**Walking exoskeleton for clinics**

**Who and why**
- Rehabilitation clinics train people with paralysed legs to walk. They need a powered lower-limb exoskeleton that moves hips and knees through a programmed gait.
- The wearer balances on crutches. A helper walks behind, steers, and steadies the wearer by hand.
- Yearly volume: 60.

**Wearer and motion**
- Up to 100 kg, 160 to 180 cm tall, hips 350 to 410 mm wide.
- Hip from 25° back to 95° forward; knee from straight to 95°.
- Ankle gives at least 12° each way, and the toes stay up in the swing.
- Steps up to 450 mm, each in 1.3 s or more. Standing up and sitting down, with crutches.
- Leg splay adjustable by 4° and foot tilt by 8° each way; tools allowed.
- Lengths, width and depth set without tools between patients.

**Limits**
- At most 30 kg without textiles.
- Passes an 800 mm door at its widest setting.
- Five hours of walking per charge, from a 36 V battery.

**Loads**
- Wearer and machine on one foot.
- 300 N from the helper's hand, 320 N at each shoulder or trunk strap, 360 N at each calf cuff.

**Safety and surroundings**
- One press stops all motion, even after a single electrical fault.
- Without power the knees hold, and the helper can still seat the wearer.
- Indoors, 10 to 35 °C, wiped with disinfectant.
- IEC 60601-1 and IEC 80601-2-78.

**Must fit our textiles**
- Thigh cuff: forked bracket 4 mm thick, 40 mm wide, 15 mm gap.
- Calf cuff: M6 screws. Insole: three M5 screws, 48 mm apart.
- 22 mm ladder straps.

**Maker**
- A medical device builder with its own machining, sheet metal, welding, printing and electronics, and suppliers for castings, forgings, mouldings, composites, gears and coatings.

# The design

## What the wearer asks of each joint

I assume a 24.0 kg machine. Wearer and machine on one foot make (100 + 24.0) × 9.81 = 1,216 N; the sums below take 1,210 N.

With the shank drawn out, the foot's middle lies 111 mm inside the leg's plane. With the legs parallel, knee and hip each take 1,210 × 0.111 = 134 N m sideways.

Rising from a chair takes 111 N m at each knee and 87 N m at each hip, with a 370 mm thigh.

In a 1.3 s step the knee bends 50° and straightens again. That is 77°/s on average each way, or 115°/s at the peak of a smooth profile.

Thigh and shank are each close to 0.245 of body height, so both must cover about 392 to 441 mm.

## Where the drives go

| Choice | Alternative | Why it loses |
|---|---|---|
| Motor along the thigh | Motor on the joint axis | Motor, brake and encoder add 64 mm to a 56 mm head. At full width and splay the knees measure about 798 mm, which leaves no margin in an 800 mm door |
| Bevels on a cross shaft, then a belt | Bevels on the joint axis | Only 11 mm remain outside the output arm; the pinion is 22 mm across |
| Sprung ankle | Driven ankle | A drive with its structure is about 3.6 kg; two more pass 30 kg |
| Sliding thigh bar | Exchangeable links | Changing them needs tools |

## From 0.42 N m to a standing wearer

All four drives share one train. A 36 V frameless motor gives 0.42 N m rated, 0.9 N m at its current limit, and 4,500 rpm. Bevels reduce 2 to 1, a toothed belt runs 1 to 1, and a size 25 strain wave set gives 101 to 1 with its circular spline as output.

- Torque at an estimated 69 %: 0.42 × 202 × 0.69 = 58 N m rated, 125 N m peak. The reducer is rated at 67 N m.
- Speed: 4,500 / 202 = 22 rpm, or 133°/s. The hip is limited to 90°/s.
- Output bearing: crossed rollers 70 × 100 × 13. The sideways moment and foot load come to about 4.4 kN, against a rating of 27.7 kN.
- Output arm: at its thinnest, 40 × 13.8 mm, the knee arm sees 134 N m / 1,270 mm³ = 106 MPa before notch effects. The hip arm, cut there by its wire groove, sees about 120 MPa. The drive's peak torque adds about 34 MPa at the edges. Fillets of 3 mm ease both steps.

Rubber-sleeved steel pins stop each joint just outside the controller's range. A guard band closes the arm's slot.

## Lengths that change by hand

Fourteen cam levers clamp the settings and cuffs.

- **Thigh:** a 17.5 × 42 mm bar slides 120 mm, and 62 mm of it stay in the lower half. Two 4 kN levers press both its sides: 2 × 4 × 2 × 0.15 = 2.4 kN of grip, twice the foot load.
- **Shank:** a 38 × 12.7 mm slider travels 100 mm, leaning 8° inward to bring the foot under the body. At the guide's mouth it sees about 105 MPa. A friction shim gives 0.6 × 4 = 2.4 kN.
- **Pelvis:** one left-and-right-hand screw moves both arms 72 mm. At full width and full depth 41 mm of arm stay engaged.
- **Splay and foot tilt:** these need a key. Two M8 screws lock the hip on a friction shim, which I estimate to hold 200 N m. With the longest leg set 5° inward, the foot load could make 1,210 × 0.206 = 250 N m there if the machine carried all of it. That is more than the lock holds, so face teeth sized for this moment must replace the shim; splay then sets in steps, and that pose is still to be tested. Face teeth lock the foot in 5° steps.

## An ankle that lifts the toes

The toe spring pushes 146 N on a 33 mm lever; less the heel spring, 4.2 N m remain with the foot level. I estimate 1.3 N m of dead weight and 2 N m of calf tone against it. A polyurethane buffer cushions the stance, and solid shoulders stop the foot at 15°.

Stirrup and foot plate are one tempered steel weldment. In the 40 × 4.76 mm bend, 1,210 N × 37 mm / 151 mm³ makes about 300 MPa, a third of yield.

## Stopping without dropping the wearer

The stop paddle stands right above the helper's right grip. Its two contacts have opposite polarity, so a short between them also stops. Either contact cuts both legs' main supplies without software.

Each knee motor has a spring-applied brake: 0.5 × 202 = 101 N m. Gear friction should raise this to about 180 N m, to be tested. Rising loads a knee with up to 147 N m, and the brake must hold that without friction's help: it needs at least 147 / 202 = 0.73 N m, and room for it has to be worked out. A small lever between the thigh covers frees it by hand.

## Materials and processes at 60 a year

Most joint pieces number 120 or 240 a year. That favours programs and jigs over dies, and pieces that serve both legs.

| Pieces | Material | Process | What it asks of the shape |
|---|---|---|---|
| Joint housings, cheeks, arms, thigh bars, shank guides, sliders | 7075-T6 | Milled from plate | Inside corners mostly of 3.5 or 5 mm |
| Motor housings, calf brackets | 6061-T6 | Milled | In the motor housing, bearing and stator seats bored from one end |
| Hubs, clamp rings, ring nuts | 7075-T6 | Turned | Seat and shoulder in one chucking |
| Wave, cross and motor shafts | Stainless 303 | Turned, key seats and belt grooves milled | Round and stepped |
| Back plate, back slide, pelvis floor | 7075-T6 | Laser-cut, drilled | Flat |
| Arm lids | 6061-T6 | Laser-cut, drilled | Flat |
| Stirrups, foot plates | 42CrMo4 | Laser-cut, foot bent, welded, tempered | Eye ground after tempering |
| Ankle pins | 42CrMo4 | Turned, hardened, ground, chromed | Plain journal |
| Handle tubes | Stainless 304 | Bent | One bend |
| Covers, backpack, control pad | PA12 | Powder printed, painted | Thin walls, inserts for machine screws |
| Guard bands | Acetal | Milled | Open ring |
| Key mat | Silicone | Moulded | Parts at its sole |

I buy motors, reducers, bevels, bearings, belts, brakes, encoders, cam levers, the width screw and the battery.

## Getting wires past a moving hip

One harness per leg leaves the backpack with a slack loop and runs through the hollow pelvis arm. A steel lid holds it down in the hip arm's groove. Inside the hip head a 156 mm loop takes the rotation. It needs fine-stranded wire and an unjacketed CAN pair, because the bend is tight. A second harness, with slack for the thigh's travel, feeds the knee.

## Order of assembly and service

1. Fit each output bearing to its hub, then hub, reducer and arm to the housing.
2. Build each motor on the bench. Fit the cross shaft, motor and board, then tension the belt.
3. Lay in the thigh bar; close cheeks and covers.
4. Build ankles and shanks, and bolt them to the knee arms.
5. Hang each leg on its pelvis arm, lay in its harness, and close the arm's lid.
6. Join both arms to the width screw, then add backpack, handles and battery.

A leg comes off again with its pelvis arm and one plug. The battery lies behind the backpack's rear lid.

## Check against the brief

The model that follows still lacks the stronger knee brakes, the hip brakes, the toothed splay lock and the anodising of its bare aluminium. All four hold up its release.

| Target | Verdict |
|---|---|
| 60 a year | Met: no piece but the key mat needs a mould |
| 160 to 180 cm | Met: thigh 370 to 490 mm, shank 354 to 453 mm |
| Hips 350 to 410 mm | Met: 318 to 462 mm between heads, 4 mm less between covers |
| Hip, knee, ankle range | Met: −30 to 105°, 0 to 105°, ±15° |
| Toes up | To be tested; 4.2 N m against an estimated 3.3 |
| 450 mm steps in 1.3 s | Knee met by speed at 115 of 133°/s. The model's own gait peaks at about 138°/s there and 94°/s at the hip, which is limited to 90, so its timing must change; gait to be tested |
| Rising at 100 kg, with crutches | Met only with their help: above a 417 mm thigh the knees alone fall short |
| Splay 4°, foot tilt 8° | Met: 5° and 10° |
| Settings without tools | Met: fourteen cam levers, a hand wheel and two thumb screws |
| 30 kg | To be weighed: 24.0 kg estimated; a sum by groups gives about 27.3 kg, which would raise the foot load by 3 %. The hip brakes add at least 0.4 kg to either |
| 800 mm door | Met: 620 mm with legs parallel, about 700 mm fully splayed |
| Five hours, 36 V | 720 Wh / 90 W = 8 h when new, 6.4 h at 80 % of its capacity; the hip brakes cut this to 0.8 × 720 / 104 = 5.5 h at the drawn brake's current; mean power to be tested |
| One foot | Missed at full inward splay: 250 N m on a lock that holds 200. Legs parallel, load at mid-foot: about 120 MPa sideways in the arms, 300 MPa in the foot bend, an estimated 450 MPa in the stirrup. Inward splay, load on the toes and fatigue to be tested |
| Handle, 300 N | Met in the plain tube: about 80 MPa with the hand at the grip's middle, 110 MPa at its top, against a yield of about 210 MPa; the cross pin's hole has to be worked out |
| Shoulder strap, 320 N | Met in the metal: about 206 MPa in the back slide, 280 MPa in the back plate's rails, where 7075-T6 yields at about 500 MPa; buckles to be tested |
| Trunk strap, 320 N | To be tested |
| Calf cuff, 360 N | Met: about 150 MPa with the load at the slot's middle, 195 MPa at its far end; 6061-T6 yields at 276 MPa |
| Stop after one fault; knees hold; seating without power | Missed at the knees: without friction their brakes hold 101 N m against up to 147. Stop and seating to be tested |
| Temperature, disinfectant, both standards | To be tested; most of the aluminium is drawn bare and must be anodised first, which isn't in the model yet |
| Textiles | Met: 41 mm between the thigh cuff's rails and a 14 mm neck for its gap, M6 slots at the calf, three M5 threads 48 mm apart, 22 mm buckles |

These trade-offs remain:

- The hips have no brakes. After a stop, crutches and helper carry the trunk. Each hip motor must get the knee's stronger brake and hand release, which adds at least 0.4 kg in all. The thigh harness's slack must move to make way for the brake, and the 4 mm between the covers at the shortest thigh must grow to take a second 3 mm lever.
- At a 490 mm thigh, rising needs 147 N m a knee, so the crutches must take about 90 N or more.
- The shank's range sits low and runs out at a height of about 185 cm.
- The battery has a reserve for ageing and for the two hip brakes, which at 24 V and 0.3 A each take about 14 W to stay open. To last five hours at 80 % of its capacity it must hold at least (90 + 14) × 5 / 0.8 = 650 Wh when new. This must be worked out again once the current of all four stronger brakes is known. Thirty cells of 5 Ah would make 540 Wh, so it has forty, for 720 Wh. The last ten form a third layer, which costs about 0.8 kg and makes the backpack up to 14 mm deeper.
- In rising at the longest setting I estimate 280 MPa in the thigh bar, to be tested.
- The hip's wire loop bends close to its wires' limit. Its bending life must be proved before release, or the loop made wider.
- Full width takes 36 turns of the hand wheel.

design.py (build123d, millimetres) builds the pieces and their assembly, and ends with product, the parts list, where each made piece names the folder of its shop programs. Its other words: bodies: what moves as one, the first standing still; joins: how the copies of a body hold; joints: a tree, each at 0 in the pose drawn; stops: copies that meet at the end of a range; couples: gears, screws, belts and cables; followers: pushed along until they touch; springs: their two ends; order: each copy with the way it comes from, and how far; show: about six seconds of the product at work; stands: false if it is held, hung or bolted down; bends: pressed aside as the other moves; yearly: how many are made in a year; spec: the ratings, loads, sizes and flows of such a product; drives: what moves each axis; balances: it walks, flies, swims or balances; harnesses: wires and cables with their ends, holds and runs, cut to length. Part 1 of 5:

FILE: design.py
"""Lower-limb walking exoskeleton: four drives at hips and knees, sprung ankles, hand-set fittings."""

import functools
import math

from build123d import *


# ---- Skeleton: x to the wearer's right, y forward, z up
LEG_X = 187  # middle plane of each leg
KNEE_Z = 460
THIGH = 370
HIP_Z = KNEE_Z + THIGH
ANKLE_X, ANKLE_Z = 123, 106  # inner face of the ankle, and its axis
PELVIS_SLOPE = 35
SHANK_LEAN = 8
HIP_RANGE, KNEE_RANGE, ANKLE_RANGE = (-30, 105), (0, 105), (-15, 15)
WIDTH_TRAVEL, DEPTH_TRAVEL, THIGH_TRAVEL, SHANK_TRAVEL, CALF_TRAVEL, BACK_TRAVEL = 72, 25, 120, 100, 40, 60
ABDUCTION, INVERSION = 5, 10  # each way
CALF_SET = {-1: 0, 1: CALF_TRAVEL}  # how far forward the left and the right calf bracket stand

# ---- Threads and fits
PITCH = {2: 0.4, 2.5: 0.45, 3: 0.5, 4: 0.7, 5: 0.8, 6: 1, 8: 1.25}
CLEARANCE = {2.5: 2.9, 3: 3.4, 4: 4.5, 5: 5.5, 6: 6.6, 8: 9}
SUNK_HEAD = 2.24  # ISO 10642 head, in thread diameters
SLIDE_PLAY = 0.1  # on each flank of a slide
STUD_SLOT = 6.6  # for the M6 studs of the cam levers
CORNER = 3.5  # milled inside corners
DEEP_CORNER = 5
SHIM_T = 0.2  # friction shims
BOND_GAP = 0.08  # round a shaft that is bonded into a printed piece

# ---- Thigh half: origin on the joint axis, X forward, Y along the thigh, Z across the leg
HEAD_R = 66
HALF_W = 28
HALF_LENGTH = THIGH / 2
THIGH_FRONT = 70
ROUND_Y = -31  # centre of the round rear edge
TAPER_FROM, RIM_W = -12, 24  # the cheeks thin out toward the rear
SLOT_W = 11  # half the slot for the output arm; housing and cheek part on its face
ROOM_R = 62.6
COVER_FROM, COVER_TO, COVER_FRONT, COVER_WALL = 41, 183, 27, 2
COVER_SCREW_Y = 17
COVER_SCREWS = {-1: (55, 95, 115, 152), 1: (55, 95, 115)}  # -1: hip, 1: knee
COVER_REAR = ROUND_Y - HALF_W - COVER_WALL - 0.8
COVER_REAR_SCREWS = ((47, 0), (141, 0.6))  # place, and depth of the head
BAR_Y, BAR_REAR, BAR_FRONT, BAR_H, BAR_SLOT = 60, 50, 67.5, 42, 6.4  # the thigh bar
BAR_NOSE = (2.5, 11)  # its tip tapers past the knee's bearing seat
BAR_END = {-1: 124, 1: 3}  # from each joint axis
BAR_STUDS = (136, 176)
SIGHT_FIRST, SIGHT_PITCH, SIGHT_COUNT = 16, 10, 17
TICK_FIRST, TICK_COUNT = 36, 13
CUFF_STUD, SOCKET_HALF, SOCKET_HOLES = (18, 145), 24, ((-37, -9.5), (-37, 9.5))
SOCKET_FOOT, SOCKET_SCREWS = 10.5, [(a * 5, b * 17) for a in (-1, 1) for b in (-1, 1)]  # half its foot on the thigh's wall, and its screws from inside
MARK_DEPTH = 0.8
NAME_PANEL, FRONT_HOLES = (35, 59, 14, 106), (57, 75)  # on the hip half
CUFF_FLOOR, CUFF_NECK = 5, 3.8  # the cuff's forked bracket is 4 thick
LINK_EYE = (30, 8)  # X and width of the harness's way through the covers' end walls
SPACER_D = 9
BAY_FLOOR, BAY_REAR, BAY_FRONT, BAY_MOUTH = -24, 8.3, 47.6, 41  # room of the servo board
CHEEK_SCREWS = {way: {4: ((46, 52), (45.5, 179))[:count], 3: ((-51, 57), (-50, 109))} for way, count in ((-1, 2), (1, 1))}  # by thread
CHEEK_SCREW_SEAT = {4: 23, 3: 14}
CHEEK_DOWELS = ((-43, 52), (45.5, 171))
CLIP_POSTS = {"leg": (54.5, 80), "link": (45, 150)}
HOLLOW_X, HOLLOWS = (52, 66), ((44, 74), (86, 115))  # lightening of the hip half above the thigh bar
REAR_HOLLOW = (-49.5, 68), (-49.5, 96)  # lightening behind the bevels
SERVO_AT, SERVO_SIZE, SERVO_Z = (28, 102), (38, 76), -20
SERVO_HOLES = ((-14.5, -34.5), (14.5, -34.5), (0, 34.5))
BOARD_T, BOARD_CORNER = 1.6, 2

# ---- Drive, all of it
ARM_ANGLE = {-1: 180 - PELVIS_SLOPE, 1: 270}  # where the output arm points
ARM_SWEEP = {-1: (ARM_ANGLE[-1] - HIP_RANGE[1], ARM_ANGLE[-1] - HIP_RANGE[0]), 1: (ARM_ANGLE[1] - KNEE_RANGE[1], ARM_ANGLE[1] - KNEE_RANGE[0])}
NECK, NECK_W, TENON = 20, 10.8, 15  # half sizes of the arm where it leaves the head, and of its end in the shank
NECK_FROM, NECK_TO, NECK_FILLET = 57, 61, 3  # radii of the step under the cheek's rim and of the step round the clamp ring
SLOT_MARGIN, STOP_MARGIN = 21, 26.2  # degrees from the arm's middle to the slot's end and to the stop pin: the buffer bears 0.3 past the range, the pin 2
ROLLER_D, ROLLER_OD, ROLLER_B, ROLLER_Z = 70, 100, 13, -19.5  # crossed roller bearing 70 x 100 x 13
RING_PCD, RING_OD, RING_TOP, RING_GAP = 110, 118, -3.5, 0.4  # the clamp ring stands clear of the housing, so its screws press the split outer ring shut
RING_NUT_D, RING_NUT_LOCK = 82, (0, -22)
RING_SCREWS = (31, 68, 106, 170, 210, 257, 300, 341)
RING_PINS = {way: (0, ARM_SWEEP[way][1] - ARM_SWEEP[way][0] + 2 * STOP_MARGIN) for way in (-1, 1)}
READER_ANGLE, READER_SCREWS = 276, (-9, 9)
CUP_Z, CUP_BORE, CUP_BOSS, CUP_BOSS_T, CUP_PCD, CUP_SCREWS = -18.8, 20, 40, 5.3, 30, 8  # size 25 strain wave cup set
SPLINE_Z, SPLINE_W, SPLINE_OD, SPLINE_PCD, SPLINE_SCREWS, SPLINE_PD = 3, 10, 85, 75, 12, 63.5
WAVE_HUB, WAVE_BORE, WAVE_TOP, WAVE_RATIO = 25, 11, 18.2, 101
ARM_OD, ARM_LOW, ARM_TOP, ARM_CLIP = 94, -3, 17, -30
ARM_CLIP_TURN = -30  # about its screw, so that it points along the harness's loop
BAND_R, BAND_T, BAND_LOW, BAND_TOP, BAND_TAB, BAND_SCREW = 61, 2, -9.6, 10.5, 6, (50, 13)  # its tabs pass over the stop pins
GROOVE_W, GROOVE_FLOOR, GROOVE_LID_T, GROOVE_LID_SCREWS = 6.6, 4.2, 0.76, ((69.5, -10), (69.5, 8))
BELT_PITCH, BELT_TEETH, BELT_W, PULLEY_TEETH = 3, 89, 6, 32
PULLEY_R = PULLEY_TEETH * BELT_PITCH / math.tau
PULLEY_OD, PULLEY_LOW, PULLEY_TOP = 29.8, WAVE_TOP, 25.2
FLANGE_D, FLANGE_T, FLANGE_FLARE, FLANGE_GAP, FLANGE_SPIGOT = 33, 0.8, 0.35, 7, (18, 4)
BELT_Z, BELT_ROOF = PULLEY_LOW + 0.1, PULLEY_TOP + 0.4
FLANGE_LOW, FLANGE_HIGH = BELT_Z + (BELT_W - FLANGE_GAP) / 2, BELT_Z + (BELT_W + FLANGE_GAP) / 2
FLANGE_ROOF = FLANGE_HIGH + FLANGE_T + 0.4
BELT_SPAN = (BELT_TEETH - PULLEY_TEETH) * BELT_PITCH / 2 - 0.25  # the belt goes on slack
IDLER_BACK, IDLER_OUT, IDLER_D, IDLER_TRAVEL = 25, 21.6, 19, 2.5  # from the cross shaft and the line of centres; travel each way, for 1.2 mm of belt in all
IDLER_SCREWS, IDLER_SLIDE_T = (-6, 4), 2.5
MOTOR_Y = -20
CROSS_R = math.sqrt(BELT_SPAN**2 - MOTOR_Y**2)  # the cross shaft, along the thigh
BELT_SKEW = math.degrees(math.atan2(-MOTOR_Y, CROSS_R))
BELT_PHASE = (BELT_SPAN + PULLEY_R * math.radians(BELT_SKEW)) % BELT_PITCH  # the first tooth on the straight strand
MODULE, PINION_TEETH, WHEEL_TEETH, PRESSURE_ANGLE = 1, 20, 40, 20
ADDENDUM, DEDENDUM, BACKLASH = 1, 1.2, 0.06
GEAR_FLOOR, GEAR_ROOM, PINION_ROOM, WHEEL_FACE = -18.5, 43, 24, 8.6  # the bevels run in a closed room, in grease
GEAR_LID_LOW, GEAR_LID_TOP = 9, 15
GEAR_LID_SCREWS = [(a * 16.5, b * 19.5) for a in (-1, 1) for b in (-1, 1)]
KEY_DEPTH = {2: 1.2, 4: 2.5}  # DIN 6885, in the shaft
WAVE_KEY, WHEEL_KEY, PINION_KEY, BRAKE_KEY = 10, -15, 23.5, 70  # their middles along each shaft
CUP_WASHER_T = 2.66
SPIGOT_TOP, SEAT_688, SEAT_608, SEAT_696, SEAT_6800 = -13, 15.99, 21.99, 15.02, 19.02  # the last two are slip fits
END_FLOAT, PRELOAD_T, PILOT_PLAY = 0.2, 0.6, 0.02
NOSE_W, NOSE_FROM, BARREL_FROM, BARREL_TO, CAP_T = 15, 22.5, 33, 62, 4  # motor housing, from the apex of the bevels
NOSE_SCREW, NOSE_DOWEL = (20, 27.5), (13.6, 29.5)
MOTOR_REAR = 30
CAP_SCREWS = [(a * 22.5, b * 17.6) for a in (-1, 1) for b in (-1, 1)]
STATOR_OD, STATOR_FROM, STATOR_L, ROTOR_BORE = 50, 42, 14, 26
FRONT_BEARING, REAR_BEARING, LEAD_HOLE = 27.5, 59, 38.5
BRAKE_OD, BRAKE_L, BRAKE_PCD = 46, 25, 40
RELEASE_R, RELEASE_D, RELEASE_HUB, RELEASE_SWING = 17, 5, 9, 45  # the shaft of the brake's hand release stands behind the motor's axis
RELEASE_FLAT, RELEASE_TOP = (BARREL_TO + CAP_T + BRAKE_L + 1, COVER_TO - COVER_WALL - CROSS_R - 0.3), HALF_LENGTH - CROSS_R + 1.5

# ---- Pelvis: origin on the hip axis, X across, -Y back along the carriers, Z square to them
SLEEVE_LOW, SLEEVE_TOP, ARM_FLOOR, ARM_ROOF = -25, 17, -20.24, 11
FLOOR_T, ARM_LID_T = 4.76, 2.66
ARM_LID_TOP = ARM_ROOF - 2 * SLIDE_PLAY  # the levers take up this play
CARRIER_W, CARRIER_END, CARRIER_STUD, ARM_NOSE, ARM_W = 52, 170, 161, 104, 44  # 41 of the arm stay in the carrier at the deepest setting
CLAMP_PLATE_FROM, CLAMP_PLATE_T, CARRIER_SLIT = 71, 6.35, 124
CLAMP_PLATE_SCREWS = [(x, -s) for x in (-19.5, 19.5) for s in (80, 97)]
KEY_SLOTS, KEY_SLOT_W = ((91, 105), (118, 131)), 8  # ways of the key to the two swivel screws
SWIVEL_Y, SWIVEL_Z, SWIVEL_LOCK = -70, 52, 15  # abduction face and pivot from the hip axis, lock screw below it
BULKHEAD, NUT_SPIGOT, SWIVEL_SLEEVE = 9, 10, (10, 8, 2.5)  # the sleeve's diameter, length and depth in the hip arm
CABLE_X, CABLE_T = 15, 3  # the harness in the carrier
BLOCK_HALF, BLOCK_FRONT, BLOCK_REAR = 143, 168, 221
TONGUE_END, TONGUE_FRONT, TONGUE_REAR, TROUGH_FLOOR = 30, 174, 214, -2
BLOCK_STUD = (134, 196)
TROUGH_CLIP = (39, -193.5)
CABLE_WINDOW = (11.5, 28, -213.5, -200)  # one for each leg's harness; a web keeps it off the width wheel
ARM_LID_SCREWS = [(x, -180.5) for x in (55, 105, 155)]
FLOOR_SCREWS = [(x, -s) for x in (-85, -40, 40, 85) for s in (171.5, 217.3)]
LEAD_SCREW_AT, LEAD_SCREW_D, LEAD_SCREW_HALF, LEAD = (-183, -11), 8, 118, 2  # Tr8 x 2
LEAD_NUT_D, LEAD_NUT_L = 13, 16
WHEEL_D, WHEEL_W, SCREW_BEARING_W, SCREW_BEARING_HOLE = 46, 12, 10, -192.5
HANDLE_AT, HANDLE_X, HANDLE_FROM, HANDLE_LEAN = (-234.5, -4.5), 218, 105, 9.5
TUBE_D, TUBE_WALL, TUBE_BEND = 19.05, 2, 38
GRIP_D, GRIP_FROM, GRIP_TO, TUBE_STUB = 32, 38, 153, 20
CLAMP_FROM, CLAMP_SCREWS_X, CLAMP_FIX_T, CLAMP_PINCH_T = 105, (113, 135), 13.8, -17
CLAMP_X, CLAMP_R, HANDLE_PIN = (CLAMP_FROM + BLOCK_HALF) / 2, 13, (5, 26)  # a cross pin keeps the tube from turning
BRACKET_T, BRACKET_SCREWS, BRACKET_EYE = 10, (-198, -209), (-242.5, 23)
TUNNEL_SCREWS = [(x, -4) for x in (-70, 70)]

# ---- Backpack, in the product's frame
CASE_HALF, CASE_FRONT, CASE_LOW, CASE_TOP, CASE_WALL = 90, -138, 764, 1167, 3
LID_ROWS = ((745, -189.5), (820, -201), (895, -205.5), (960, -207), (1035, -207), (1110, -201), (1185, -187.5))  # z and y of the side edges
LID_EDGE = ((754, 97), (925, 103), (1175, 93.5))  # z and half width
LID_CROWN, LID_T, LID_CORNER = 3, 3, 15
LID_SCREWS = ((-178, 1157), (-192, 888), (-184, 777))  # y and z
LID_SLOT = 0.8  # the middle screws place the lid; the others have this much way up and down under their heads
SIDE_RIVETS = ((-186, 869), (-192, 905), (-184, 1094), (-191, 1046), (-194, 1020))
BUCKLE_TAB_Y, BUCKLE_Y, BUCKLE_Z, BUCKLE_TAB_T, BUCKLE_TAB_SCREWS = -182, -152, (846, 1071), 1.9, (-8, 8)
BUCKLE_TAB_HALF, BUCKLE_TAB_HEEL, BUCKLE_TAB_BEND = 14, 5, 2
BACK_HALF, BACK_PLATE_T, BACK_SLIDE_T, BACK_SLIDE_LOW = 56, 9.53, 6.35, 995
STRUT_W, STRUT_T, STRUT_PITCH = 36, 10.5, 20
STRUT_PLATE_Z, STRUT_BLOCK_T = (958, 982), (4, -13)  # rows of screws in the back plate and in the pelvis block
BACK_SCREWS = [(x, z) for x in (-46, 46) for z in (995, 1150)]
BATTERY_SCREWS, BATTERY_REAR = [(0, z) for z in (1023, 1146)], -183.5
BATTERY_STEP, BATTERY_GAP = (-201.5, 1085), 7  # rear and top of its third layer of cells, and half the gap in it for the leads
THUMB_SCREWS = [(x, 1145) for x in (-30, 30)]
ANCHOR_X, ANCHOR_W, ANCHOR_Z = 44, 24, 1212
BOARD_Y = -153
POWER_Z, POWER_SIZE, POWER_HOLES = 858, (112, 60), [(a * 52, b * 26) for a in (-1, 1) for b in (-1, 1)]
CONTROL_Z, CONTROL_SIZE, CONTROL_HOLES = 800, (80, 46), [(a * 36, b * 19) for a in (-1, 1) for b in (-1, 1)]
SWITCH_AT, CHARGE_AT = (-174, 800), (-156, 812)  # y and z on the right side
LOOP_POST = (78, -186, 866)  # clip of each leg's slack loop

# ---- Control pad: origin on the grip's top, Z along the tube
PAD_HALF, COLLAR_HALF, COLLAR_SCREW_Z = 12, 13.8, 9
PAD_OUTLINE = ((13, 15), (13, 27, 4), (30, 44, 8), (15, 78, 14), (-20, 78, 30), (-46, 61, 3), (-20, 23), (-15, 23), (-15, 15))
PAD_SCREWS = ((-12.2, 17.5), (-33, 63), (6, 71))
PADDLE = ((-17.5, 4), (-28, 4, 4), (-28, 11, 3), (-24, 16, 6), (-25, 22, 2), (-17.5, 22))
KEYPAD_AT, KEYPAD_SLOPE, KEYPAD_DEPTH, KEYPAD_SIZE, KEY_PITCH = (-32, 40.5), 34.4, 7.5, (20, 30), 9
PADDLE_HALF, PADDLE_TRAVEL = 10, 1.5
STOP_AT, STOP_SIZE, STOP_STEM = (-11, 9.5), (12, 8, 9.5), (4, 15)  # the switch behind the paddle

# ---- Shank: origin on the knee axis, X outward; its slide leans inward from SLIDE_AT
SHANK_TOP, SHANK_INNER, SHANK_HALF, ROOT_HALF, ROOT_END = -66.5, -27, 24, 21.5, -108
ROOT_SCREWS = (-74, -98)
PLATE_SCREWS, PLATE_T = ((-8, -85.5), (8, -85.5)), 1.52
SLIDE_AT = (SHANK_INNER, 0, -122)
GUIDE_L, GUIDE_T, CHANNEL_HALF, RIB_Y, SLIDER_TOP = 171, 20.5, 19, 17, 14
SLIDER_IN, SLIDER_T, SHANK_STUD = 5.2, 12.7, 100
SLIDER_OUT, SLIDER_FOOT = SLIDER_IN + SLIDER_T, -GUIDE_L - 0.3
GUIDE_SCREWS, GUIDE_SCREW_X = (61, 111, 161), 3
NUT_PINS, NUT_SPOTS = (122, 158), (135, 145)
NUT_COLLAR, NUT_COLLAR_AT, NUT_COLLAR_X = 22, (0, -136), 2.5
CALF_Z, CALF_H, CALF_SEAT, CALF_WEB, CALF_T = -142, 38, 2, 3.5, 11.5
CALF_FRONT, CALF_REAR, CALF_END, CALF_EDGE = 21, -86, -141, 1.2

# ---- Ankle: origin on its axis in the inner face, X outward
ANKLE_R, ANKLE_TOP, ANKLE_FRONT, ANKLE_REAR, ANKLE_CAP_TOP = 24, 56, 25, -32, 17.5
ANKLE_T, ANKLE_WAIST_T, ANKLE_LOW_T, ANKLE_NOTCH = 30.5, 28, 21, 52
ANKLE_WALL, ANKLE_PIN, PIN_RECESS, ANKLE_BUSH = 5.5, 14, 1, (16, 10)  # the bush's outside and length
ANKLE_EYE, EYE_T, ANKLE_WASHER_T, ANKLE_PLAY = 33, 7.2, 1.5, 0.06  # so little end play that the washers take the tilt before the bush does
ANKLE_SEAT = ANKLE_WALL + 2 * ANKLE_WASHER_T + EYE_T + ANKLE_PLAY  # the cap lies on it
ANKLE_SHOULDERS, SHOULDER_R = (210, 330), 4  # directions of the stirrup's two stop faces, and their blend into the eye
ANKLE_SCREWS = ((20, 4), (-20, 4))
KNUCKLE_AT, KNUCKLE_FRONT, KNUCKLE_FLAT, TRUNNION = (16.5, 48), 13.4, 7.5, (8, 18)
ROSETTE_Y, ROSETTE_BORE, ROSETTE_D, ROSETTE_TEETH, ROSETTE_ANGLE = -15, 12, 20, 72, 60  # face teeth lock the inversion in steps of 5 degrees
ROSETTE_TIP, ROSETTE_BASE, ROSETTE_LIFT = 0.2, 0.8, 0.6  # from the teeth's middle plane, and the way that frees them
ROSETTE_SLOPE = math.pi / ROSETTE_TEETH / 2 / math.tan(math.radians(ROSETTE_ANGLE / 2))  # of the teeth's roots
LOCK_PLATE_W, LOCK_PLATE_LOW, LOCK_PLATE_T, LOCK_PLATE_PLAY = 20.4, 13.5, 5, 0.08
STIRRUP_T, FOOT_T, FOOT_BEND = 7.94, 4.76, 10
STIRRUP_X, EYE_STOCK, EYE_LOW = (ANKLE_WALL + ANKLE_SEAT - STIRRUP_T) / 2, (STIRRUP_T - EYE_T) / 2, -ANKLE_EYE / 2 - 1
FOOT_OUTER = FOOT_BEND + FOOT_T
STIRRUP_SEAMS, SEAM_W, SEAM_DEPTH = (((17, -21), (72, -79)), ((-7, -38), (49, -99))), 2.6, 0.4  # along both edges of the blade
TOE_SPRING, HEEL_SPRING = (12.5, 33), (11.5, 25)  # X and Z of their axes
TOE_COIL, HEEL_COIL = (14.8, 2.2, 9, 48.5), (10.2, 1.3, 14, 41)  # outside and wire diameters, working coils, free length
CUP_THREAD, KNOB_THREAD, KNOB_D, KNOB_SEAT = 18, 14, 17, -27
LEVER_HALF, TOE_SEAT, HEEL_SEAT, HEEL_BUFFER = 4, 43.5, -36.5, (6, 30)
PLUNGER_D, PLUNGER_STEM, PLUNGER_L, PLUNGER_HEAD, PLUNGER_TRAVEL, GUIDE_FLANGE = 6, 5.95, 26, 2, 9, 3
SOLE_Z, FOOT_NECK, FOOT_TONGUE, FOOT_LENGTH, INSOLE_SCREWS = -100, (32, 72), (-49, -17), 117, (10, 58, 106)

# ---- Cam levers
CAM_R, CAM_LIFT, CAM_WASHER, CAM_W, CAM_PIN = 9, 1, 5, 19, 9
CAM_PIVOT = CAM_WASHER + CAM_R + CAM_LIFT
STUD_TOP = CAM_PIVOT + 4
CLIP_D, CLIP_T, CLIP_CABLE = 4.5, 2.4, (-10, 3.25)  # P-clips

TOP, SIDE, FRONT = Plane.XY, Plane.YZ, Plane.XZ
PELVIS = Pos(0, 0, HIP_Z) * Rot(-PELVIS_SLOPE, 0, 0)
UPRIGHT = Rot(PELVIS_SLOPE, 0, 0)  # the product's axes, seen from the pelvis
SLIDE = Pos(*SLIDE_AT) * Rot(0, SHANK_LEAN, 0)


# ======================================================================== sketches and features


def polar(r, angle):
    return r * math.cos(math.radians(angle)), r * math.sin(math.radians(angle))


def bolt_circle(d, count, first=0):
    return [polar(d / 2, first + 360 * k / count) for k in range(count)]


def within(place, plane):
    """A plane of another frame."""
    return Plane(place * plane.location)


def outline(*corners):
    """A sketch through corners (x, y) or (x, y, radius)."""
    points, bends = [Vector(*c[:2]) for c in corners], []
    for k, corner in enumerate(corners):
        p, r = points[k], corner[2] if len(corner) > 2 else 0
        a, b = (points[k - 1] - p).normalized(), (points[(k + 1) % len(points)] - p).normalized()
        half = math.radians(a.get_angle(b)) / 2
        bends.append((p + a * (r / math.tan(half)), p + (a + b).normalized() * (r / math.sin(half) - r), p + b * (r / math.tan(half))) if r else (p,))
    with BuildSketch(mode=Mode.PRIVATE) as sketch:
        with BuildLine():
            for bend, following in zip(bends, bends[1:] + bends[:1]):
                if len(bend) > 1:
                    ThreePointArc(*bend)
                if (following[0] - bend[-1]).length > 1e-6:
                    Line(bend[-1], following[0])
        make_face()
    return sketch.sketch


def rectangle(x0, x1, y0, y1, r=0):
    return outline((x0, y0, r), (x1, y0, r), (x1, y1, r), (x0, y1, r))


def discs(d, *centres):
    with BuildSketch(mode=Mode.PRIVATE) as sketch:
        with Locations(*(centres or [(0, 0)])):
            Circle(d / 2)
    return sketch.sketch


def slot(a, b, width):
    with BuildSketch(mode=Mode.PRIVATE) as sketch:
        SlotCenterPoint((Vector(a) + Vector(b)) / 2, b, width)
    return sketch.sketch


def arc_slot(r, start, end, width, centre=(0, 0)):
    with BuildSketch(mode=Mode.PRIVATE) as sketch:
        with BuildLine(mode=Mode.PRIVATE) as path:
            CenterArc(centre, r, start, end - start)
        SlotArc(path.wire(), width)
    return sketch.sketch


def sector(r0, r1, start, end):
    with BuildSketch(mode=Mode.PRIVATE) as sketch:
        with BuildLine():
            for r in (r0, r1):
                ThreePointArc(polar(r, start), polar(r, (start + end) / 2), polar(r, end))
            for angle in (start, end):
                Line(polar(r0, angle), polar(r1, angle))
        make_face()
    return sketch.sketch


def pad(sketch, low, high, plane=TOP, mode=Mode.ADD):
    extrude(plane.offset(min(low, high)) * sketch, amount=abs(high - low), dir=plane.z_dir, mode=mode)


def pocket(sketch, low, high, plane=TOP):
    pad(sketch, low, high, plane, Mode.SUBTRACT)


def trim(sketch, low, high, plane=TOP):
    pad(sketch, low, high, plane, Mode.INTERSECT)


def turned(*profile, mode=Mode.ADD):
    """Revolves corners (diameter, z) about Z."""
    revolve((FRONT * outline(*[(d / 2, *rest) for d, *rest in profile])).faces(), Axis.Z, mode=mode)


def holes(points, mouth, end, d, plane=TOP, tap=0, sink=0, counter=None, fit=False, bottom="through"):
    """Holes at points of a plane, from the height mouth to the height end. tap: the pitch of a thread of diameter d;
    sink: a countersink's diameter; counter: a counterbore's diameter and floor; fit: reamed; bottom: through, point or flat."""
    way, depth, core = math.copysign(1, end - mouth), abs(end - mouth), round(d - tap + 0.001, 2 if d < 3 else 1)
    rows = [(d / 2, 0)]
    if sink:
        rows = [(sink / 2, 0), (d / 2, (sink - d) / 2)]
    if counter:
        rows = [(counter[0] / 2, 0), (counter[0] / 2, abs(counter[1] - mouth)), (d / 2, abs(counter[1] - mouth))]
    rows.append((d / 2, depth))
    if bottom != "through" and (tap or fit):  # the drill goes deeper than the tap or reamer
        core = core if tap else round(d - 0.2, 1)
        rows += [(core / 2, depth), (core / 2, depth + (1.6 * tap or 0.6))]
    rows.append((0, rows[-1][1] + (0.6 * rows[-1][0] if bottom == "point" else 0)))
    tool = Solid.revolve(Face(Wire.make_polygon([(r, 0, mouth + way * h) for r, h in [(0, 0), *rows]])), 360, Axis.Z)
    add([plane.location * Pos(*p) * tool for p in points], mode=Mode.SUBTRACT)


def tapped(points, mouth, end, d, plane=TOP, bottom="point"):
    holes(points, mouth, end, d, plane, tap=PITCH[d], bottom=bottom)


def countersunk(points, mouth, end, d, plane=TOP):
    holes(points, mouth, end, CLEARANCE[d], plane, sink=SUNK_HEAD * d)


def other_hand(part):
    with BuildPart() as mirrored:
        mirror(part, about=SIDE)
    return mirrored.part


def tube(bore, outside, low, high):
    with BuildPart() as ring:
        turned((bore, low), (outside, low), (outside, high), (bore, high))
    return ring.part


def plate(sketch, thickness):
    with BuildPart() as flat:
        pad(sketch, 0, thickness)
    return flat.part


# ======================================================================== thigh


def along(way, *points):
    """Points of a thigh half: the thigh lies above the knee (way 1) and below the hip (way -1)."""
    return [(x, way * y, *r) for x, y, *r in points]


def ring_zero(way):
    """Where the clamp ring's first stop pin stands."""
    return ARM_SWEEP[way][0] - STOP_MARGIN


def round_back(grow, front):
    """Section of the thigh under its cover."""
    r = HALF_W + grow
    return outline((front, -r), (front, r), (ROUND_Y - r, r, r), (ROUND_Y - r, -r, r))


@functools.cache
def thigh_skin(way):
    """Outer body of one half of the thigh; housing and cheek are cut from it."""
    corner = lambda a, b: (*polar(HEAD_R / math.cos(math.radians(b - a) / 2), (a + b) / 2), HEAD_R)
    nose, shoulder, rear = -math.degrees(math.acos(HEAD_R / THIGH_FRONT)), -213, ROUND_Y - HALF_W - 1
    waist = (HEAD_R - COVER_FROM * math.sin(math.radians(shoulder))) / math.cos(math.radians(shoulder))
    behind = rectangle(-80, ROUND_Y - 3, -40, 40) - discs(2 * HALF_W, (ROUND_Y, 0))
    with BuildPart() as facet:  # leads from the flat cheek to the round rear edge
        pad(behind, 0, -way * COVER_FROM, FRONT)
        split(bisect_by=Plane((-36, way * 39, 27.3), z_dir=(-0.72, way * 0.76, 1)))
    with BuildPart() as skin:
        pad(outline(*along(way, (THIGH_FRONT, HALF_LENGTH), (THIGH_FRONT, 0, 30), corner(nose, -90), corner(-90, shoulder), (waist, COVER_FROM, CORNER), (rear, COVER_FROM), (rear, HALF_LENGTH))), -HALF_W, HALF_W)
        with BuildSketch(FRONT):
            with BuildLine():
                TangentArc((TAPER_FROM, HALF_W), (-HEAD_R - 2, RIM_W), tangent=(-1, -0.01))
                Polyline((-HEAD_R - 2, RIM_W), (-HEAD_R - 2, 40), (TAPER_FROM, 40), (TAPER_FROM, HALF_W))
            make_face()
            mirror(about=Plane.XZ)
        extrude(amount=THIGH, both=True, mode=Mode.SUBTRACT)
        pocket(behind, -way * (COVER_FROM - 2), -way * THIGH, FRONT)
        add([facet.part, facet.part.mirror(TOP)], mode=Mode.SUBTRACT)
        motor_from = CROSS_R + BARREL_FROM - 0.5
        pocket(outline(*along(way, (-80, motor_from), (7.5, motor_from, CORNER), (7.5, THIGH), (-80, THIGH))), -HALF_W, HALF_W)  # the motor fills the cover
        marks = slot(*along(way, (0, -56 if way > 0 else -46), (0, COVER_FROM)), 5) + discs(20 if way > 0 else 13)  # the fitter's line and mark of the axis
        if way > 0:
            marks += arc_slot(55, 279, 343, 4) + slot((28.5, 14), (28.5, COVER_FROM), 2.6)
        else:
            marks += outline((6, 17, 3), (54, 17, 3), (39, 52, 48), (6, 58, 3))
        ticks = [slot((y, r), (y + 2.2, r), 1.3) for r in range(TICK_FIRST, TICK_FIRST + TICK_COUNT * SIGHT_PITCH, SIGHT_PITCH) for y in (BAR_Y - 7.6, BAR_Y + 5.4)]
        for face in (-1, 1):
            pocket(marks, face * (HALF_W - MARK_DEPTH), face * HALF_W)
            pocket(discs(5, *along(way, (-12, 25), (-12, -25), (14, 12.5))), face * (HALF_W - MARK_DEPTH), face * HALF_W)  # spot faces
            pocket(Sketch() + ticks if way > 0 else rectangle(*NAME_PANEL[:2], -NAME_PANEL[3], -NAME_PANEL[2], 3), face * (HALF_W - 0.3), face * HALF_W)
    return skin.part


def bar_channel(way):
    rear, front, end = BAR_REAR - SLIDE_PLAY, BAR_FRONT + SLIDE_PLAY, BAR_END[way] - 5
    tip = [(rear, BAR_END[1] + BAR_NOSE[1], DEEP_CORNER), (rear + BAR_NOSE[0] + 1, end, DEEP_CORNER)] if way > 0 else [(rear, end, DEEP_CORNER)]
    return outline(*along(way, (rear, THIGH), *tip, (front, end, DEEP_CORNER), (front, THIGH)))


def hip_hollows():
    return Sketch() + [rectangle(*HOLLOW_X, -far, -near, DEEP_CORNER) for near, far in HOLLOWS]


def cross_place(way):
    """On the cross shaft, X toward the motor."""
    return Pos(MOTOR_Y, way * CROSS_R) * Rot(0, 0, 90 * way)


def belt_place(way):
    """On the joint's axis, X toward the cross shaft."""
    return Rot(0, 0, way * (90 + BELT_SKEW))


def idler_place(way):
    """On the belt's line of centres, X forward toward the idler."""
    return belt_place(way) * Pos(BELT_SPAN - IDLER_BACK, 0) * Rot(0, 0, -90 * way)


def gear_lid_outline(grow=0):
    half = [(NOSE_FROM - 0.1 + 8 * grow, 24 + grow, 1), (-20 - grow, 24 + grow, 4), (-31 - grow, 12 + grow, 4)]
    return outline(*half, *[(x, -y, r) for x, y, r in half[::-1]])


def face_holes(way, face, floor):
    """What both outer faces share: cover screws, bar screws or studs, and the sight holes of the length scale."""
    mouth = face * HALF_W
    first, *others = along(way, *[(COVER_SCREW_Y, r) for r in COVER_SCREWS[way]])
    tapped([first], mouth, face * 23, 3)
    tapped(others, mouth, floor, 3, bottom="through")
    countersunk(along(way, *[(BAR_Y, r) for r in BAR_STUDS]), mouth, face * BAR_H / 2, 6)
    if way > 0:
        holes([CUFF_STUD], mouth, floor, STUD_SLOT)
        countersunk([(CUFF_STUD[0] + x, CUFF_STUD[1] + y) for x, y in SOCKET_SCREWS], floor, mouth, 4)
        holes([(19, 7)], mouth, face * (HALF_W - 1), 2.5, bottom="point")
        holes([(BAR_Y, r) for r in range(SIGHT_FIRST, SIGHT_FIRST + SIGHT_COUNT * SIGHT_PITCH, SIGHT_PITCH) if min(abs(r - s) for s in BAR_STUDS) > SIGHT_PITCH], mouth, face * BAR_H / 2, 6)
        holes([(BAR_Y, r) for r in (BAR_STUDS[0] - SIGHT_PITCH, BAR_STUDS[0] + SIGHT_PITCH, BAR_STUDS[1] - SIGHT_PITCH)], mouth, face * BAR_H / 2, 5)
    else:
        holes(along(way, *[(THIGH_FRONT - 4, r) for r in FRONT_HOLES]), mouth, face * (HALF_W - 3), 3, bottom="point")
        holes([(0, 0)], face * (HALF_W - MARK_DEPTH), face * (HALF_W - 1.5), 3, bottom="point")  # marks the hip axis


def nose_points(way, at):
    return along(way, *[(MOTOR_Y + side * at[0], CROSS_R + at[1]) for side in (-1, 1)])


def servo_points(way):
    return [(SERVO_AT[0] + way * a, way * (SERVO_AT[1] + b)) for a, b in SERVO_HOLES]


def housing(way):
    """The deep side of a thigh half. Its inside is."""
    cross, zero, nose = along(way, (MOTOR_Y, CROSS_R)), ring_zero(way), CROSS_R + NOSE_FROM - 0.1
    with BuildPart() as part:
        add(thigh_skin(way))
        split(bisect_by=TOP.offset(SLOT_W), keep=Keep.BOTTOM)
        pocket(discs(2 * ROOM_R) + sector(50, HEAD_R + 3, ARM_SWEEP[way][0] - SLOT_MARGIN, ARM_SWEEP[way][1] + SLOT_MARGIN), -SLOT_W, SLOT_W)  # the slot ends where the arm's neck needs it to
        turned((0, -SLOT_W), (ROLLER_OD + 1, -SLOT_W), (ROLLER_OD, -SLOT_W - 0.5), (ROLLER_OD, ROLLER_Z), (89, ROLLER_Z), (89, -25), (CUP_BOSS, -25), (CUP_BOSS, CUP_Z - SHIM_T), (CUP_BORE - PILOT_PLAY, CUP_Z - SHIM_T),
               (CUP_BORE - PILOT_PLAY, SPIGOT_TOP - 0.3), (CUP_BORE - PILOT_PLAY - 0.6, SPIGOT_TOP), (16.6, SPIGOT_TOP), (SEAT_688, SPIGOT_TOP - 0.3), (SEAT_688, SPIGOT_TOP - 5), (13, SPIGOT_TOP - 5), (13, SPIGOT_TOP - 5.6), (0, SPIGOT_TOP - 5.6), mode=Mode.SUBTRACT)
        pocket(discs(GEAR_ROOM, *cross), GEAR_FLOOR, SLOT_W)
        pocket(cross_place(way) * rectangle(0, 30, -PINION_ROOM / 2, PINION_ROOM / 2), -PINION_ROOM / 2, SLOT_W)  # the motor's nose shuts it, on flange sealant
        pocket(discs(SEAT_688, *cross), GEAR_FLOOR - 5, GEAR_FLOOR)  # bearing 688
        pocket(discs(13, *cross), GEAR_FLOOR - 5.6, GEAR_FLOOR)
        pocket(outline(*along(way, (MOTOR_Y - 25.5, 130), (MOTOR_Y - 25.5, nose), (20, nose), (20, 130))) + discs(2 * DEEP_CORNER + 0.4, *along(way, (MOTOR_Y - 22, nose + 3))), -NOSE_W, SLOT_W)
        for r, floor in ((60, SERVO_Z), (70, BAY_FLOOR)):  # the board's end lies on the ledge between them
            pocket(outline(*along(way, (0, THIGH), (0, 122), (BAY_REAR, 122), (BAY_REAR, r, DEEP_CORNER), (BAY_FRONT, r, DEEP_CORNER), (BAY_FRONT, 145, DEEP_CORNER), (BAY_MOUTH, 145, 1.5), (BAY_MOUTH, THIGH))), floor, SLOT_W)
        pocket(Pos(SERVO_AT[0], way * 71) * rectangle(-10, 10, -7, 7, DEEP_CORNER), BAY_FLOOR, SERVO_Z)  # under the motor plug's pins
        for y, r in servo_points(way):
            if abs(r) > SERVO_AT[1]:
                pad(discs(7, (y, r)), BAY_FLOOR, SERVO_Z)
        pocket(bar_channel(way), -BAR_H / 2, SLOT_W)
        pocket(slot(*along(way, *REAR_HOLLOW), 2 * DEEP_CORNER + 0.2), -SLOT_W, SLOT_W)
        if way > 0:
            pocket(discs(SPACER_D + 0.06, CUFF_STUD), BAY_FLOOR - 1, BAY_FLOOR)
        else:
            pocket(hip_hollows(), BAY_FLOOR + 1, SLOT_W)
        tapped(bolt_circle(CUP_PCD, CUP_SCREWS, 22.5), CUP_Z - SHIM_T, -25.95, 5, bottom="flat")
        tapped([polar(RING_PCD / 2, zero + a) for a in RING_SCREWS], -SLOT_W, -17, 3)
        holes([polar(RING_PCD / 2, zero + a) for a in RING_PINS[way]], -SLOT_W, -19, 4.98, fit=True, bottom="flat")
        tapped(GEAR_LID_SCREWS, SLOT_W, SLOT_W - 7, 3, within(cross_place(way), TOP))
        tapped(nose_points(way, NOSE_SCREW), -NOSE_W, -23.2, 4, bottom="flat")
        holes(nose_points(way, NOSE_DOWEL), -NOSE_W, -NOSE_W - 4.5, 2.98, fit=True, bottom="point")
        tapped(servo_points(way), SERVO_Z, SERVO_Z - 5.2, 2.5)
        for d, points in CHEEK_SCREWS[way].items():
            tapped(along(way, *points), SLOT_W, 1, d)
        holes(along(way, *CHEEK_DOWELS), SLOT_W, SLOT_W - 6, 3.98, fit=True, bottom="point")
        tapped(along(way, *[at for name, at in CLIP_POSTS.items() if way < 0 or name == "link"]), SLOT_W, 2, 4)
        tapped([(way * COVER_REAR_SCREWS[0][0], 0)], ROUND_Y - HALF_W, -52, 3, SIDE)
        face_holes(way, -1, BAY_FLOOR)
    return part.part


def cheek(way):
    """The lid of a thigh half. Its inside is."""
    axes, clear, roof = along(way, (0, 0), (MOTOR_Y, CROSS_R)), ARM_TOP + 0.6, 24
    with BuildPart() as part:
        add(thigh_skin(way))
        split(bisect_by=TOP.offset(SLOT_W))
        pocket(discs(120) + outline(*along(way, (MOTOR_Y - 25.5, 130), (MOTOR_Y - 25.5, 96, DEEP_CORNER), (20, 96), (20, 130))) + cross_place(way) * gear_lid_outline(0.5), SLOT_W, clear)
        for name, at in CLIP_POSTS.items():  # over the cable clips
            if way < 0 or name == "link":
                pocket(Pos(*along(way, at)) * rectangle(-20, 9, -8, 8, CORNER), SLOT_W, clear)
        pocket(outline(*along(way, (4, THIGH), (4, 78, CORNER), (22, 78, 12), (22, 48, 5), (9, 48, CORNER), (24.1, -14.8, 20), (-14.8, -24.1, 19.5), (-22.5, 8, CORNER), (-58, 8, CORNER), (-58, -58, 58), (58, -58, 58), (58, 30, 5), (40, 42, 5), (40, 60, 3.5),
                              (BAY_FRONT, 60, CORNER), (BAY_FRONT, 165, CORNER), (BAY_MOUTH, 165, 2.5), (BAY_MOUTH, THIGH))), SLOT_W, roof)  # the harness passes in front of the belt's guard wall
        pocket(slot(*axes, 36) + idler_place(way) * slot((10, 0), (IDLER_OUT + IDLER_TRAVEL, 0), IDLER_D + 1.4), SLOT_W, BELT_ROOF)
        pocket(discs(FLANGE_D + 1.5, axes[1]), BELT_ROOF, FLANGE_ROOF)
        add(bearing_stub())
        pocket(bar_channel(way), SLOT_W, BAR_H / 2 + SLIDE_PLAY * (way > 0))
        if way > 0:  # its front stands free of the housing, and the levers spring it onto the bar
            pocket(rectangle(30, 90, 66, THIGH), SLOT_W, SLOT_W + 0.4)
        else:
            pocket(hip_hollows(), SLOT_W, roof - 1)
        for d, points in CHEEK_SCREWS[way].items():
            holes(along(way, *points), HALF_W, SLOT_W, CLEARANCE[d], counter=(1.5 * d + 1.5, CHEEK_SCREW_SEAT[d]))
        holes(along(way, *CHEEK_DOWELS), SLOT_W, SLOT_W + 4.5, 4.02, fit=True, bottom="point")
        face_holes(way, 1, roof)
    return part.part


def bearing_stub():
    """The 688 bearing inside the wave shaft's pulley floats on it."""
    d, shoulder = 8 - PILOT_PLAY, PULLEY_TOP + END_FLOAT
    with BuildPart() as stub:
        turned((0, PULLEY_TOP - 4.8), (d - 1.6, PULLEY_TOP - 4.8), (d, PULLEY_TOP - 4), (d, shoulder), (10.4, shoulder), (10.4, PULLEY_TOP + 1), (0, PULLEY_TOP + 1))
    return stub.part


def make_hip_housing():
    return housing(-1)


def make_knee_housing():
    return housing(1)


def make_hip_cheek():
    return cheek(-1)


def make_knee_cheek():
    return cheek(1)


def make_thigh_bar():
    """Fixed in the hip half, clamped in the knee half; about the knee axis."""
    top = THIGH - BAR_END[-1]
    with BuildPart() as bar:
        pad(outline((BAR_REAR, top, 2), (BAR_REAR, BAR_END[1] + BAR_NOSE[1]), (BAR_REAR + BAR_NOSE[0], BAR_END[1], 1), (BAR_FRONT, BAR_END[1], 2), (BAR_FRONT, top, 2)), -BAR_H / 2, BAR_H / 2)
        pocket(slot((BAR_Y, BAR_STUDS[0] - THIGH_TRAVEL + 0.2), (BAR_Y, BAR_STUDS[1]), BAR_SLOT), -BAR_H, BAR_H)
        pocket(rectangle(-10, 39, -SLOT_W - 0.5, SLOT_W + 0.5, CORNER), 0, BAR_Y + BAR_SLOT / 2, SIDE)  # clears the guard band
        tapped([(BAR_Y, THIGH - r) for r in BAR_STUDS], BAR_H / 2, -BAR_H / 2, 6, bottom="through")
    return bar.part


def cover(way):
    """Slips over the round rear edge."""
    out, (low, high) = HALF_W + COVER_WALL, (-way * COVER_FROM, -way * COVER_TO)
    with BuildPart() as part:
        pad(round_back(COVER_WALL, COVER_FRONT) + Pos(-0.3, 0) * round_back(COVER_WALL + 0.5, -21), low, high, FRONT)
        pocket(Pos(-0.3, 0) * round_back(0, 40), low, high + way * COVER_WALL, FRONT)
        pocket(rectangle(7, 40, -HALF_W, HALF_W), low, high, FRONT)
        pad(rectangle(6, BAY_MOUTH - 0.3, BAY_FLOOR + 0.3, -BAY_FLOOR - 0.3, 1) - slot((LINK_EYE[0], 0), (50, 0), LINK_EYE[1]), high + way * COVER_WALL, high, FRONT)  # shuts the board's room and leads the harness
        pad(discs(9, (way * COVER_REAR_SCREWS[1][0], 0)), ROUND_Y - HALF_W - 1, MOTOR_Y - MOTOR_REAR, SIDE)  # boss onto the motor housing
        for face in (-1, 1):
            countersunk(along(way, *[(COVER_SCREW_Y, r) for r in COVER_SCREWS[way]]), face * out, face * HALF_W, 3)
        for r, sunk in COVER_REAR_SCREWS:
            holes([(way * r, 0)], COVER_REAR, MOTOR_Y - MOTOR_REAR, CLEARANCE[3], SIDE, sink=SUNK_HEAD * 3 + 2 * sunk)
    return part.part


def make_hip_cover():
    return cover(-1)


def knee_cover(face):
    out, at = HALF_W + COVER_WALL, Pos(*CUFF_STUD)
    with BuildPart() as part:
        add(cover(1))
        pocket(rectangle(-70, 0, CUFF_STUD[1] - SOCKET_HALF - 0.3, CUFF_STUD[1] + SOCKET_HALF + 4), face * (out - 0.2), face * 40)
        pocket(at * rectangle(-SOCKET_FOOT - 0.3, 20, -SOCKET_HALF - 0.3, SOCKET_HALF + 0.3), face * HALF_W, face * 40)  # passes round the cuff socket's foot
        pad(at * rectangle(-19, COVER_FRONT - CUFF_STUD[0], -14, 14, 4), -face * out, -face * (out + 0.8))  # raised seat of the cuff lever
        pocket(at * slot((0, 0), (10, 0), 18.6), -face * HALF_W, -face * 40)  # the lever's washer bears on metal
        holes([(MOTOR_Y - RELEASE_R, 0)], -COVER_TO, COVER_WALL - COVER_TO, RELEASE_HUB + 0.6, FRONT)
    return part.part


def make_left_knee_cover():
    return knee_cover(1)


def make_right_knee_cover():
    return knee_cover(-1)


def make_cuff_socket():
    """The thigh cuff's bracket slides between its rails; about the cam stud. Its foot stands on the thigh's metal, where screws and cam hold 55 N m before it lifts."""
    rails = CUFF_FLOOR + 4
    with BuildPart() as socket:
        pad(rectangle(-74, 16, -SOCKET_HALF, SOCKET_HALF, 2), 0, rails)
        pad(rectangle(-SOCKET_FOOT, SOCKET_FOOT, -SOCKET_HALF, SOCKET_HALF), -COVER_WALL, 0)
        pocket(rectangle(-64, 30, -20.5, 20.5, CORNER), CUFF_FLOOR, rails)
        pocket(rectangle(-80, -68, -30, 30), CUFF_FLOOR, rails)
        pocket(slot((0, 0), (-16, 0), 10.2), 0, CUFF_FLOOR)
        holes([(0, 0)], 0, -COVER_WALL, STUD_SLOT)
        holes(SOCKET_HOLES, CUFF_FLOOR, 0, 4)
        tapped(SOCKET_SCREWS, -COVER_WALL, 3.1, 4, bottom="flat")
    return socket.part


def make_cuff_spacer():
    """Carries the cuff lever's force across the servo board's room."""
    with BuildPart() as spacer:
        turned((6.3, BAY_FLOOR - 1), (SPACER_D - 0.4, BAY_FLOOR - 1), (SPACER_D, BAY_FLOOR - 0.8), (SPACER_D, -BAY_FLOOR), (6.3, -BAY_FLOOR))
    return spacer.part


def make_cuff_nut():
    """The cuff's forked bracket slides under its head; without one, its neck stands on the socket."""
    head = CUFF_FLOOR + CUFF_NECK
    with BuildPart() as nut:
        for width, low, high in ((10, 0.5, CUFF_FLOOR), (14, CUFF_FLOOR, head), (19, head, 13)):
            pad(slot((0, 0), (-8, 0), width), low, high)
        tapped([(0, 0)], 13, 0.5, 6, bottom="through")
    return nut.part

# ======================================================================== drive


def make_output_hub():
    top = ROLLER_Z + ROLLER_B
    with BuildPart() as hub:  # M70 x 1 for the ring nut, the bearing's seat, a groove for the O-ring
        turned((65, -24.5), (68.6, -24.5), (ROLLER_D, -23.8), (ROLLER_D, -20.2), (68.6, -20.2), (68.6, -18.2), (ROLLER_D, -18.2), (ROLLER_D, top), (82, top), (82, top + 0.5), (SPLINE_OD, top + 0.5),
               (SPLINE_OD, -1.5), (82.6, -1.5), (82.6, 0.5), (SPLINE_OD, 0.5), (SPLINE_OD, SPLINE_Z - 0.5), (SPLINE_OD - 1, SPLINE_Z), (65, SPLINE_Z))
        tapped(bolt_circle(SPLINE_PCD, SPLINE_SCREWS, 15), SPLINE_Z, top, 4, bottom="through")
    return hub.part


def make_ring_nut():
    """M70 x 1. Drawn to 140 N m (10 kN) on thread locker, then locked by two set screws."""
    with BuildPart() as nut:
        turned((ROLLER_D, -24.5), (RING_NUT_D - 1, -24.5), (RING_NUT_D, -24), (RING_NUT_D, ROLLER_Z), (ROLLER_D, ROLLER_Z))
        holes(bolt_circle(76, 6, 30), -24.5, ROLLER_Z, 3)  # for the pin spanner
        for side in (-1, 1):
            tapped([RING_NUT_LOCK], side * RING_NUT_D / 2, side * (ROLLER_D / 2 - 0.6), 3, SIDE, bottom="through")
    return nut.part


def make_clamp_ring():
    top, foot, bore = ROLLER_Z + ROLLER_B, RING_GAP - SLOT_W, ROLLER_OD + 2 * PILOT_PLAY
    with BuildPart() as ring:
        turned((88, RING_TOP), (88, top), (bore, top), (bore, foot + 0.5), (bore + 1, foot), (RING_OD, foot), (RING_OD, RING_TOP))
        countersunk([polar(RING_PCD / 2, a) for a in RING_SCREWS], RING_TOP, -SLOT_W, 3)
        holes([polar(RING_PCD / 2, a) for a in sorted({*RING_PINS[-1], *RING_PINS[1]})], RING_TOP, -SLOT_W, 5.03, fit=True)
        tapped([polar(RING_PCD / 2, READER_ANGLE + a) for a in READER_SCREWS], RING_TOP, -SLOT_W, 2.5, bottom="through")
    return ring.part


def arm_cup(*tongue):
    """An output arm, along X: a cup over the circular spline, and the corners of the tongue that leaves the head."""
    pad(discs(ARM_OD) + outline((20, -42), (45, -NECK, 7), *tongue, (45, NECK, 7), (20, 42)), -NECK_W, ARM_TOP)
    turned((0, -NECK_W), (2 * NECK_TO, -NECK_W), (2 * NECK_TO, ARM_LOW, NECK_FILLET), (0, ARM_LOW), mode=Mode.SUBTRACT)
    turned((2 * NECK_FROM, ARM_TOP), (2 * NECK_FROM, NECK_W, NECK_FILLET), (THIGH, NECK_W), (THIGH, ARM_TOP), mode=Mode.SUBTRACT)
    top, bore = SPLINE_Z + SPLINE_W, SPLINE_OD + PILOT_PLAY
    turned((0, ARM_LOW), (bore + 1.6, ARM_LOW), (bore, ARM_LOW + 0.8), (bore, top), (66, top), (66, top + 0.5), (32, top + 0.5), (32, ARM_TOP), (0, ARM_TOP), mode=Mode.SUBTRACT)
    countersunk(bolt_circle(SPLINE_PCD, SPLINE_SCREWS, 15), ARM_TOP, top, 4)
    for side in (-1, 1):
        tapped([BAND_SCREW], side * NECK, side * (NECK - 5), 2.5, FRONT)


def groove_lid_bar(grow=0):
    return rectangle(63.5 - grow, 72.5 + grow, -13 - grow, 11 + grow, 2.5 + grow)


def make_hip_arm():
    level = Rot(0, 0, -ARM_ANGLE[-1])  # the product's y and z
    with BuildPart() as groove:  # the harness's way out of the head
        pad(outline((32.5, ARM_TOP + 7), (55.5, GROOVE_FLOOR, 10), (69, GROOVE_FLOOR, 12), (80, 7.5, 12), (100, 7.5), (100, ARM_TOP + 7)), CABLE_T - GROOVE_W / 2, CABLE_T + GROOVE_W / 2, FRONT)
        fillet([e for f in groove.faces().filter_by(Axis.Y) for e in f.edges() if e.bounding_box().min.Z < NECK_W and e.center().X < 99], 2.5)
    with BuildPart() as arm:
        arm_cup((77.5, -NECK, 5), *[(*tuple((level * Pos(SWIVEL_Y, z)).position)[:2], 1) for z in (61, 30.7)], (66, NECK, 5))
        add(groove.part, mode=Mode.SUBTRACT)
        pocket(groove_lid_bar(0.2), NECK_W - GROOVE_LID_T, NECK_W)
        tapped(GROOVE_LID_SCREWS, NECK_W - GROOVE_LID_T, 5, 2.5)
        tapped([polar(SPLINE_PCD / 2, ARM_CLIP)], ARM_TOP, SPLINE_Z + SPLINE_W, 4, bottom="through")
        holes([(SWIVEL_Z, 0)], SWIVEL_Y, SWIVEL_Y + 15, 8, within(level, SIDE), tap=PITCH[8], counter=(SWIVEL_SLEEVE[0], SWIVEL_Y + SWIVEL_SLEEVE[2]), bottom="flat")
        tapped([(SWIVEL_Z - SWIVEL_LOCK, 0)], SWIVEL_Y, SWIVEL_Y + 15, 8, within(level, SIDE), bottom="flat")
    return arm.part


def make_groove_lid():
    """Keeps the harness down in the hip arm's groove, clear of the cheek's rim that sweeps over it."""
    near, far = 0.2 - CABLE_T - GROOVE_W / 2, GROOVE_W / 2 - CABLE_T - 0.2
    return plate(groove_lid_bar() + rectangle(58.5, 66, near, far, 1) - rectangle(67.5, 80, near, far, 1) - discs(CLEARANCE[2.5], *GROOVE_LID_SCREWS), GROOVE_LID_T)


def make_knee_arm():
    with BuildPart() as arm:
        half = [(-SHANK_TOP - CORNER, NECK, 1), (-SHANK_TOP - CORNER, TENON, CORNER), (-ROOT_END - 0.5, TENON, 5.5)]
        arm_cup(*[(x, -y, r) for x, y, r in half], *half[::-1])
        tapped([(-z, 0) for z in ROOT_SCREWS], TENON, -TENON, 6, FRONT, bottom="through")
        tapped([(-z, y) for y, z in PLATE_SCREWS], -NECK_W, NECK_W, 3, bottom="through")
    return arm.part


def make_guard_band():
    """Closes the slot between the cheeks; a tab at each end is screwed to the arm's flank, where the arm stands highest."""
    (x, z), ring = BAND_SCREW, discs(2 * BAND_R + BAND_T) - discs(2 * BAND_R - BAND_T) - rectangle(0, 70, -NECK, NECK)
    tabs = lambda end: rectangle(x - 2.5, end, NECK, NECK + BAND_T) + rectangle(x - 2.5, end, -NECK - BAND_T, -NECK)
    with BuildSketch() as rim:
        add(ring + (tabs(70) & discs(2 * BAND_R)))
        fillet([v for v in rim.vertices() if abs(abs(v.Y) - NECK - BAND_T) < 0.01 and v.X > x], 2.5)
    with BuildPart() as band:
        pad(ring, BAND_LOW, BAND_TAB)
        pad(rim.sketch, BAND_TAB, BAND_TOP)
        pad(tabs(x + 4), BAND_TOP, z + 3)
        holes(bolt_circle(2 * (BAND_R - SEAM_DEPTH) + BAND_T + 3, 8, 22.5)[1:-1], BAND_LOW, BAND_TOP, 3)  # its seams, drilled before the outline is milled
        for side in (-1, 1):
            holes([BAND_SCREW], side * (NECK + BAND_T), side * NECK, CLEARANCE[2.5], FRONT)
    return band.part


def pulley_grooves(low, high):
    """32 grooves of 3 mm GT, with rounded tips."""
    r = PULLEY_OD / 2
    half = [(r - 1.25, 0.9, 0.9), (r - 0.02, 1.15, 0.3), (r, 1.45), (r + 1, 1.45)]
    pocket(Sketch() + PolarLocations(0, PULLEY_TEETH) * outline(*half, *[(x, -y, *rest) for x, y, *rest in half[::-1]]), low, high)


def key_seat(d, z, width, length):
    """DIN 6885 A, P9, toward +X."""
    pocket(slot((0, z - (length - width) / 2), (0, z + (length - width) / 2), width - 0.02), d / 2 - KEY_DEPTH[width], d / 2, SIDE)


def keyway(d, width, low, high):
    pocket(rectangle(0, d / 2 + width - KEY_DEPTH[width] + 0.2, -width / 2, width / 2), low, high)


def make_wave_shaft():
    low = SPIGOT_TOP - 5
    with BuildPart() as shaft:
        turned((0, low), (7, low), (8, low + 0.5), (8, SPLINE_Z + 0.5), (WAVE_BORE - 1, SPLINE_Z + 0.5), (WAVE_BORE, SPLINE_Z + 1), (WAVE_BORE, PULLEY_LOW), (PULLEY_OD, PULLEY_LOW), (PULLEY_OD, PULLEY_TOP),
               (16.6, PULLEY_TOP), (SEAT_688, PULLEY_TOP - 0.3), (SEAT_688, PULLEY_TOP - 5), (13, PULLEY_TOP - 5), (13, PULLEY_TOP - 5.4), (0, PULLEY_TOP - 5.4))
        pulley_grooves(PULLEY_LOW, PULLEY_TOP)
        key_seat(WAVE_BORE, WAVE_KEY, 4, 10)
    return shaft.part


def make_wave_spacer():
    with BuildPart() as spacer:
        turned((8.2, SPIGOT_TOP), (10.6, SPIGOT_TOP), (10.6, SPLINE_Z - 2), (15, SPLINE_Z - 2), (15, SPLINE_Z), (8.2, SPLINE_Z))
    return spacer.part
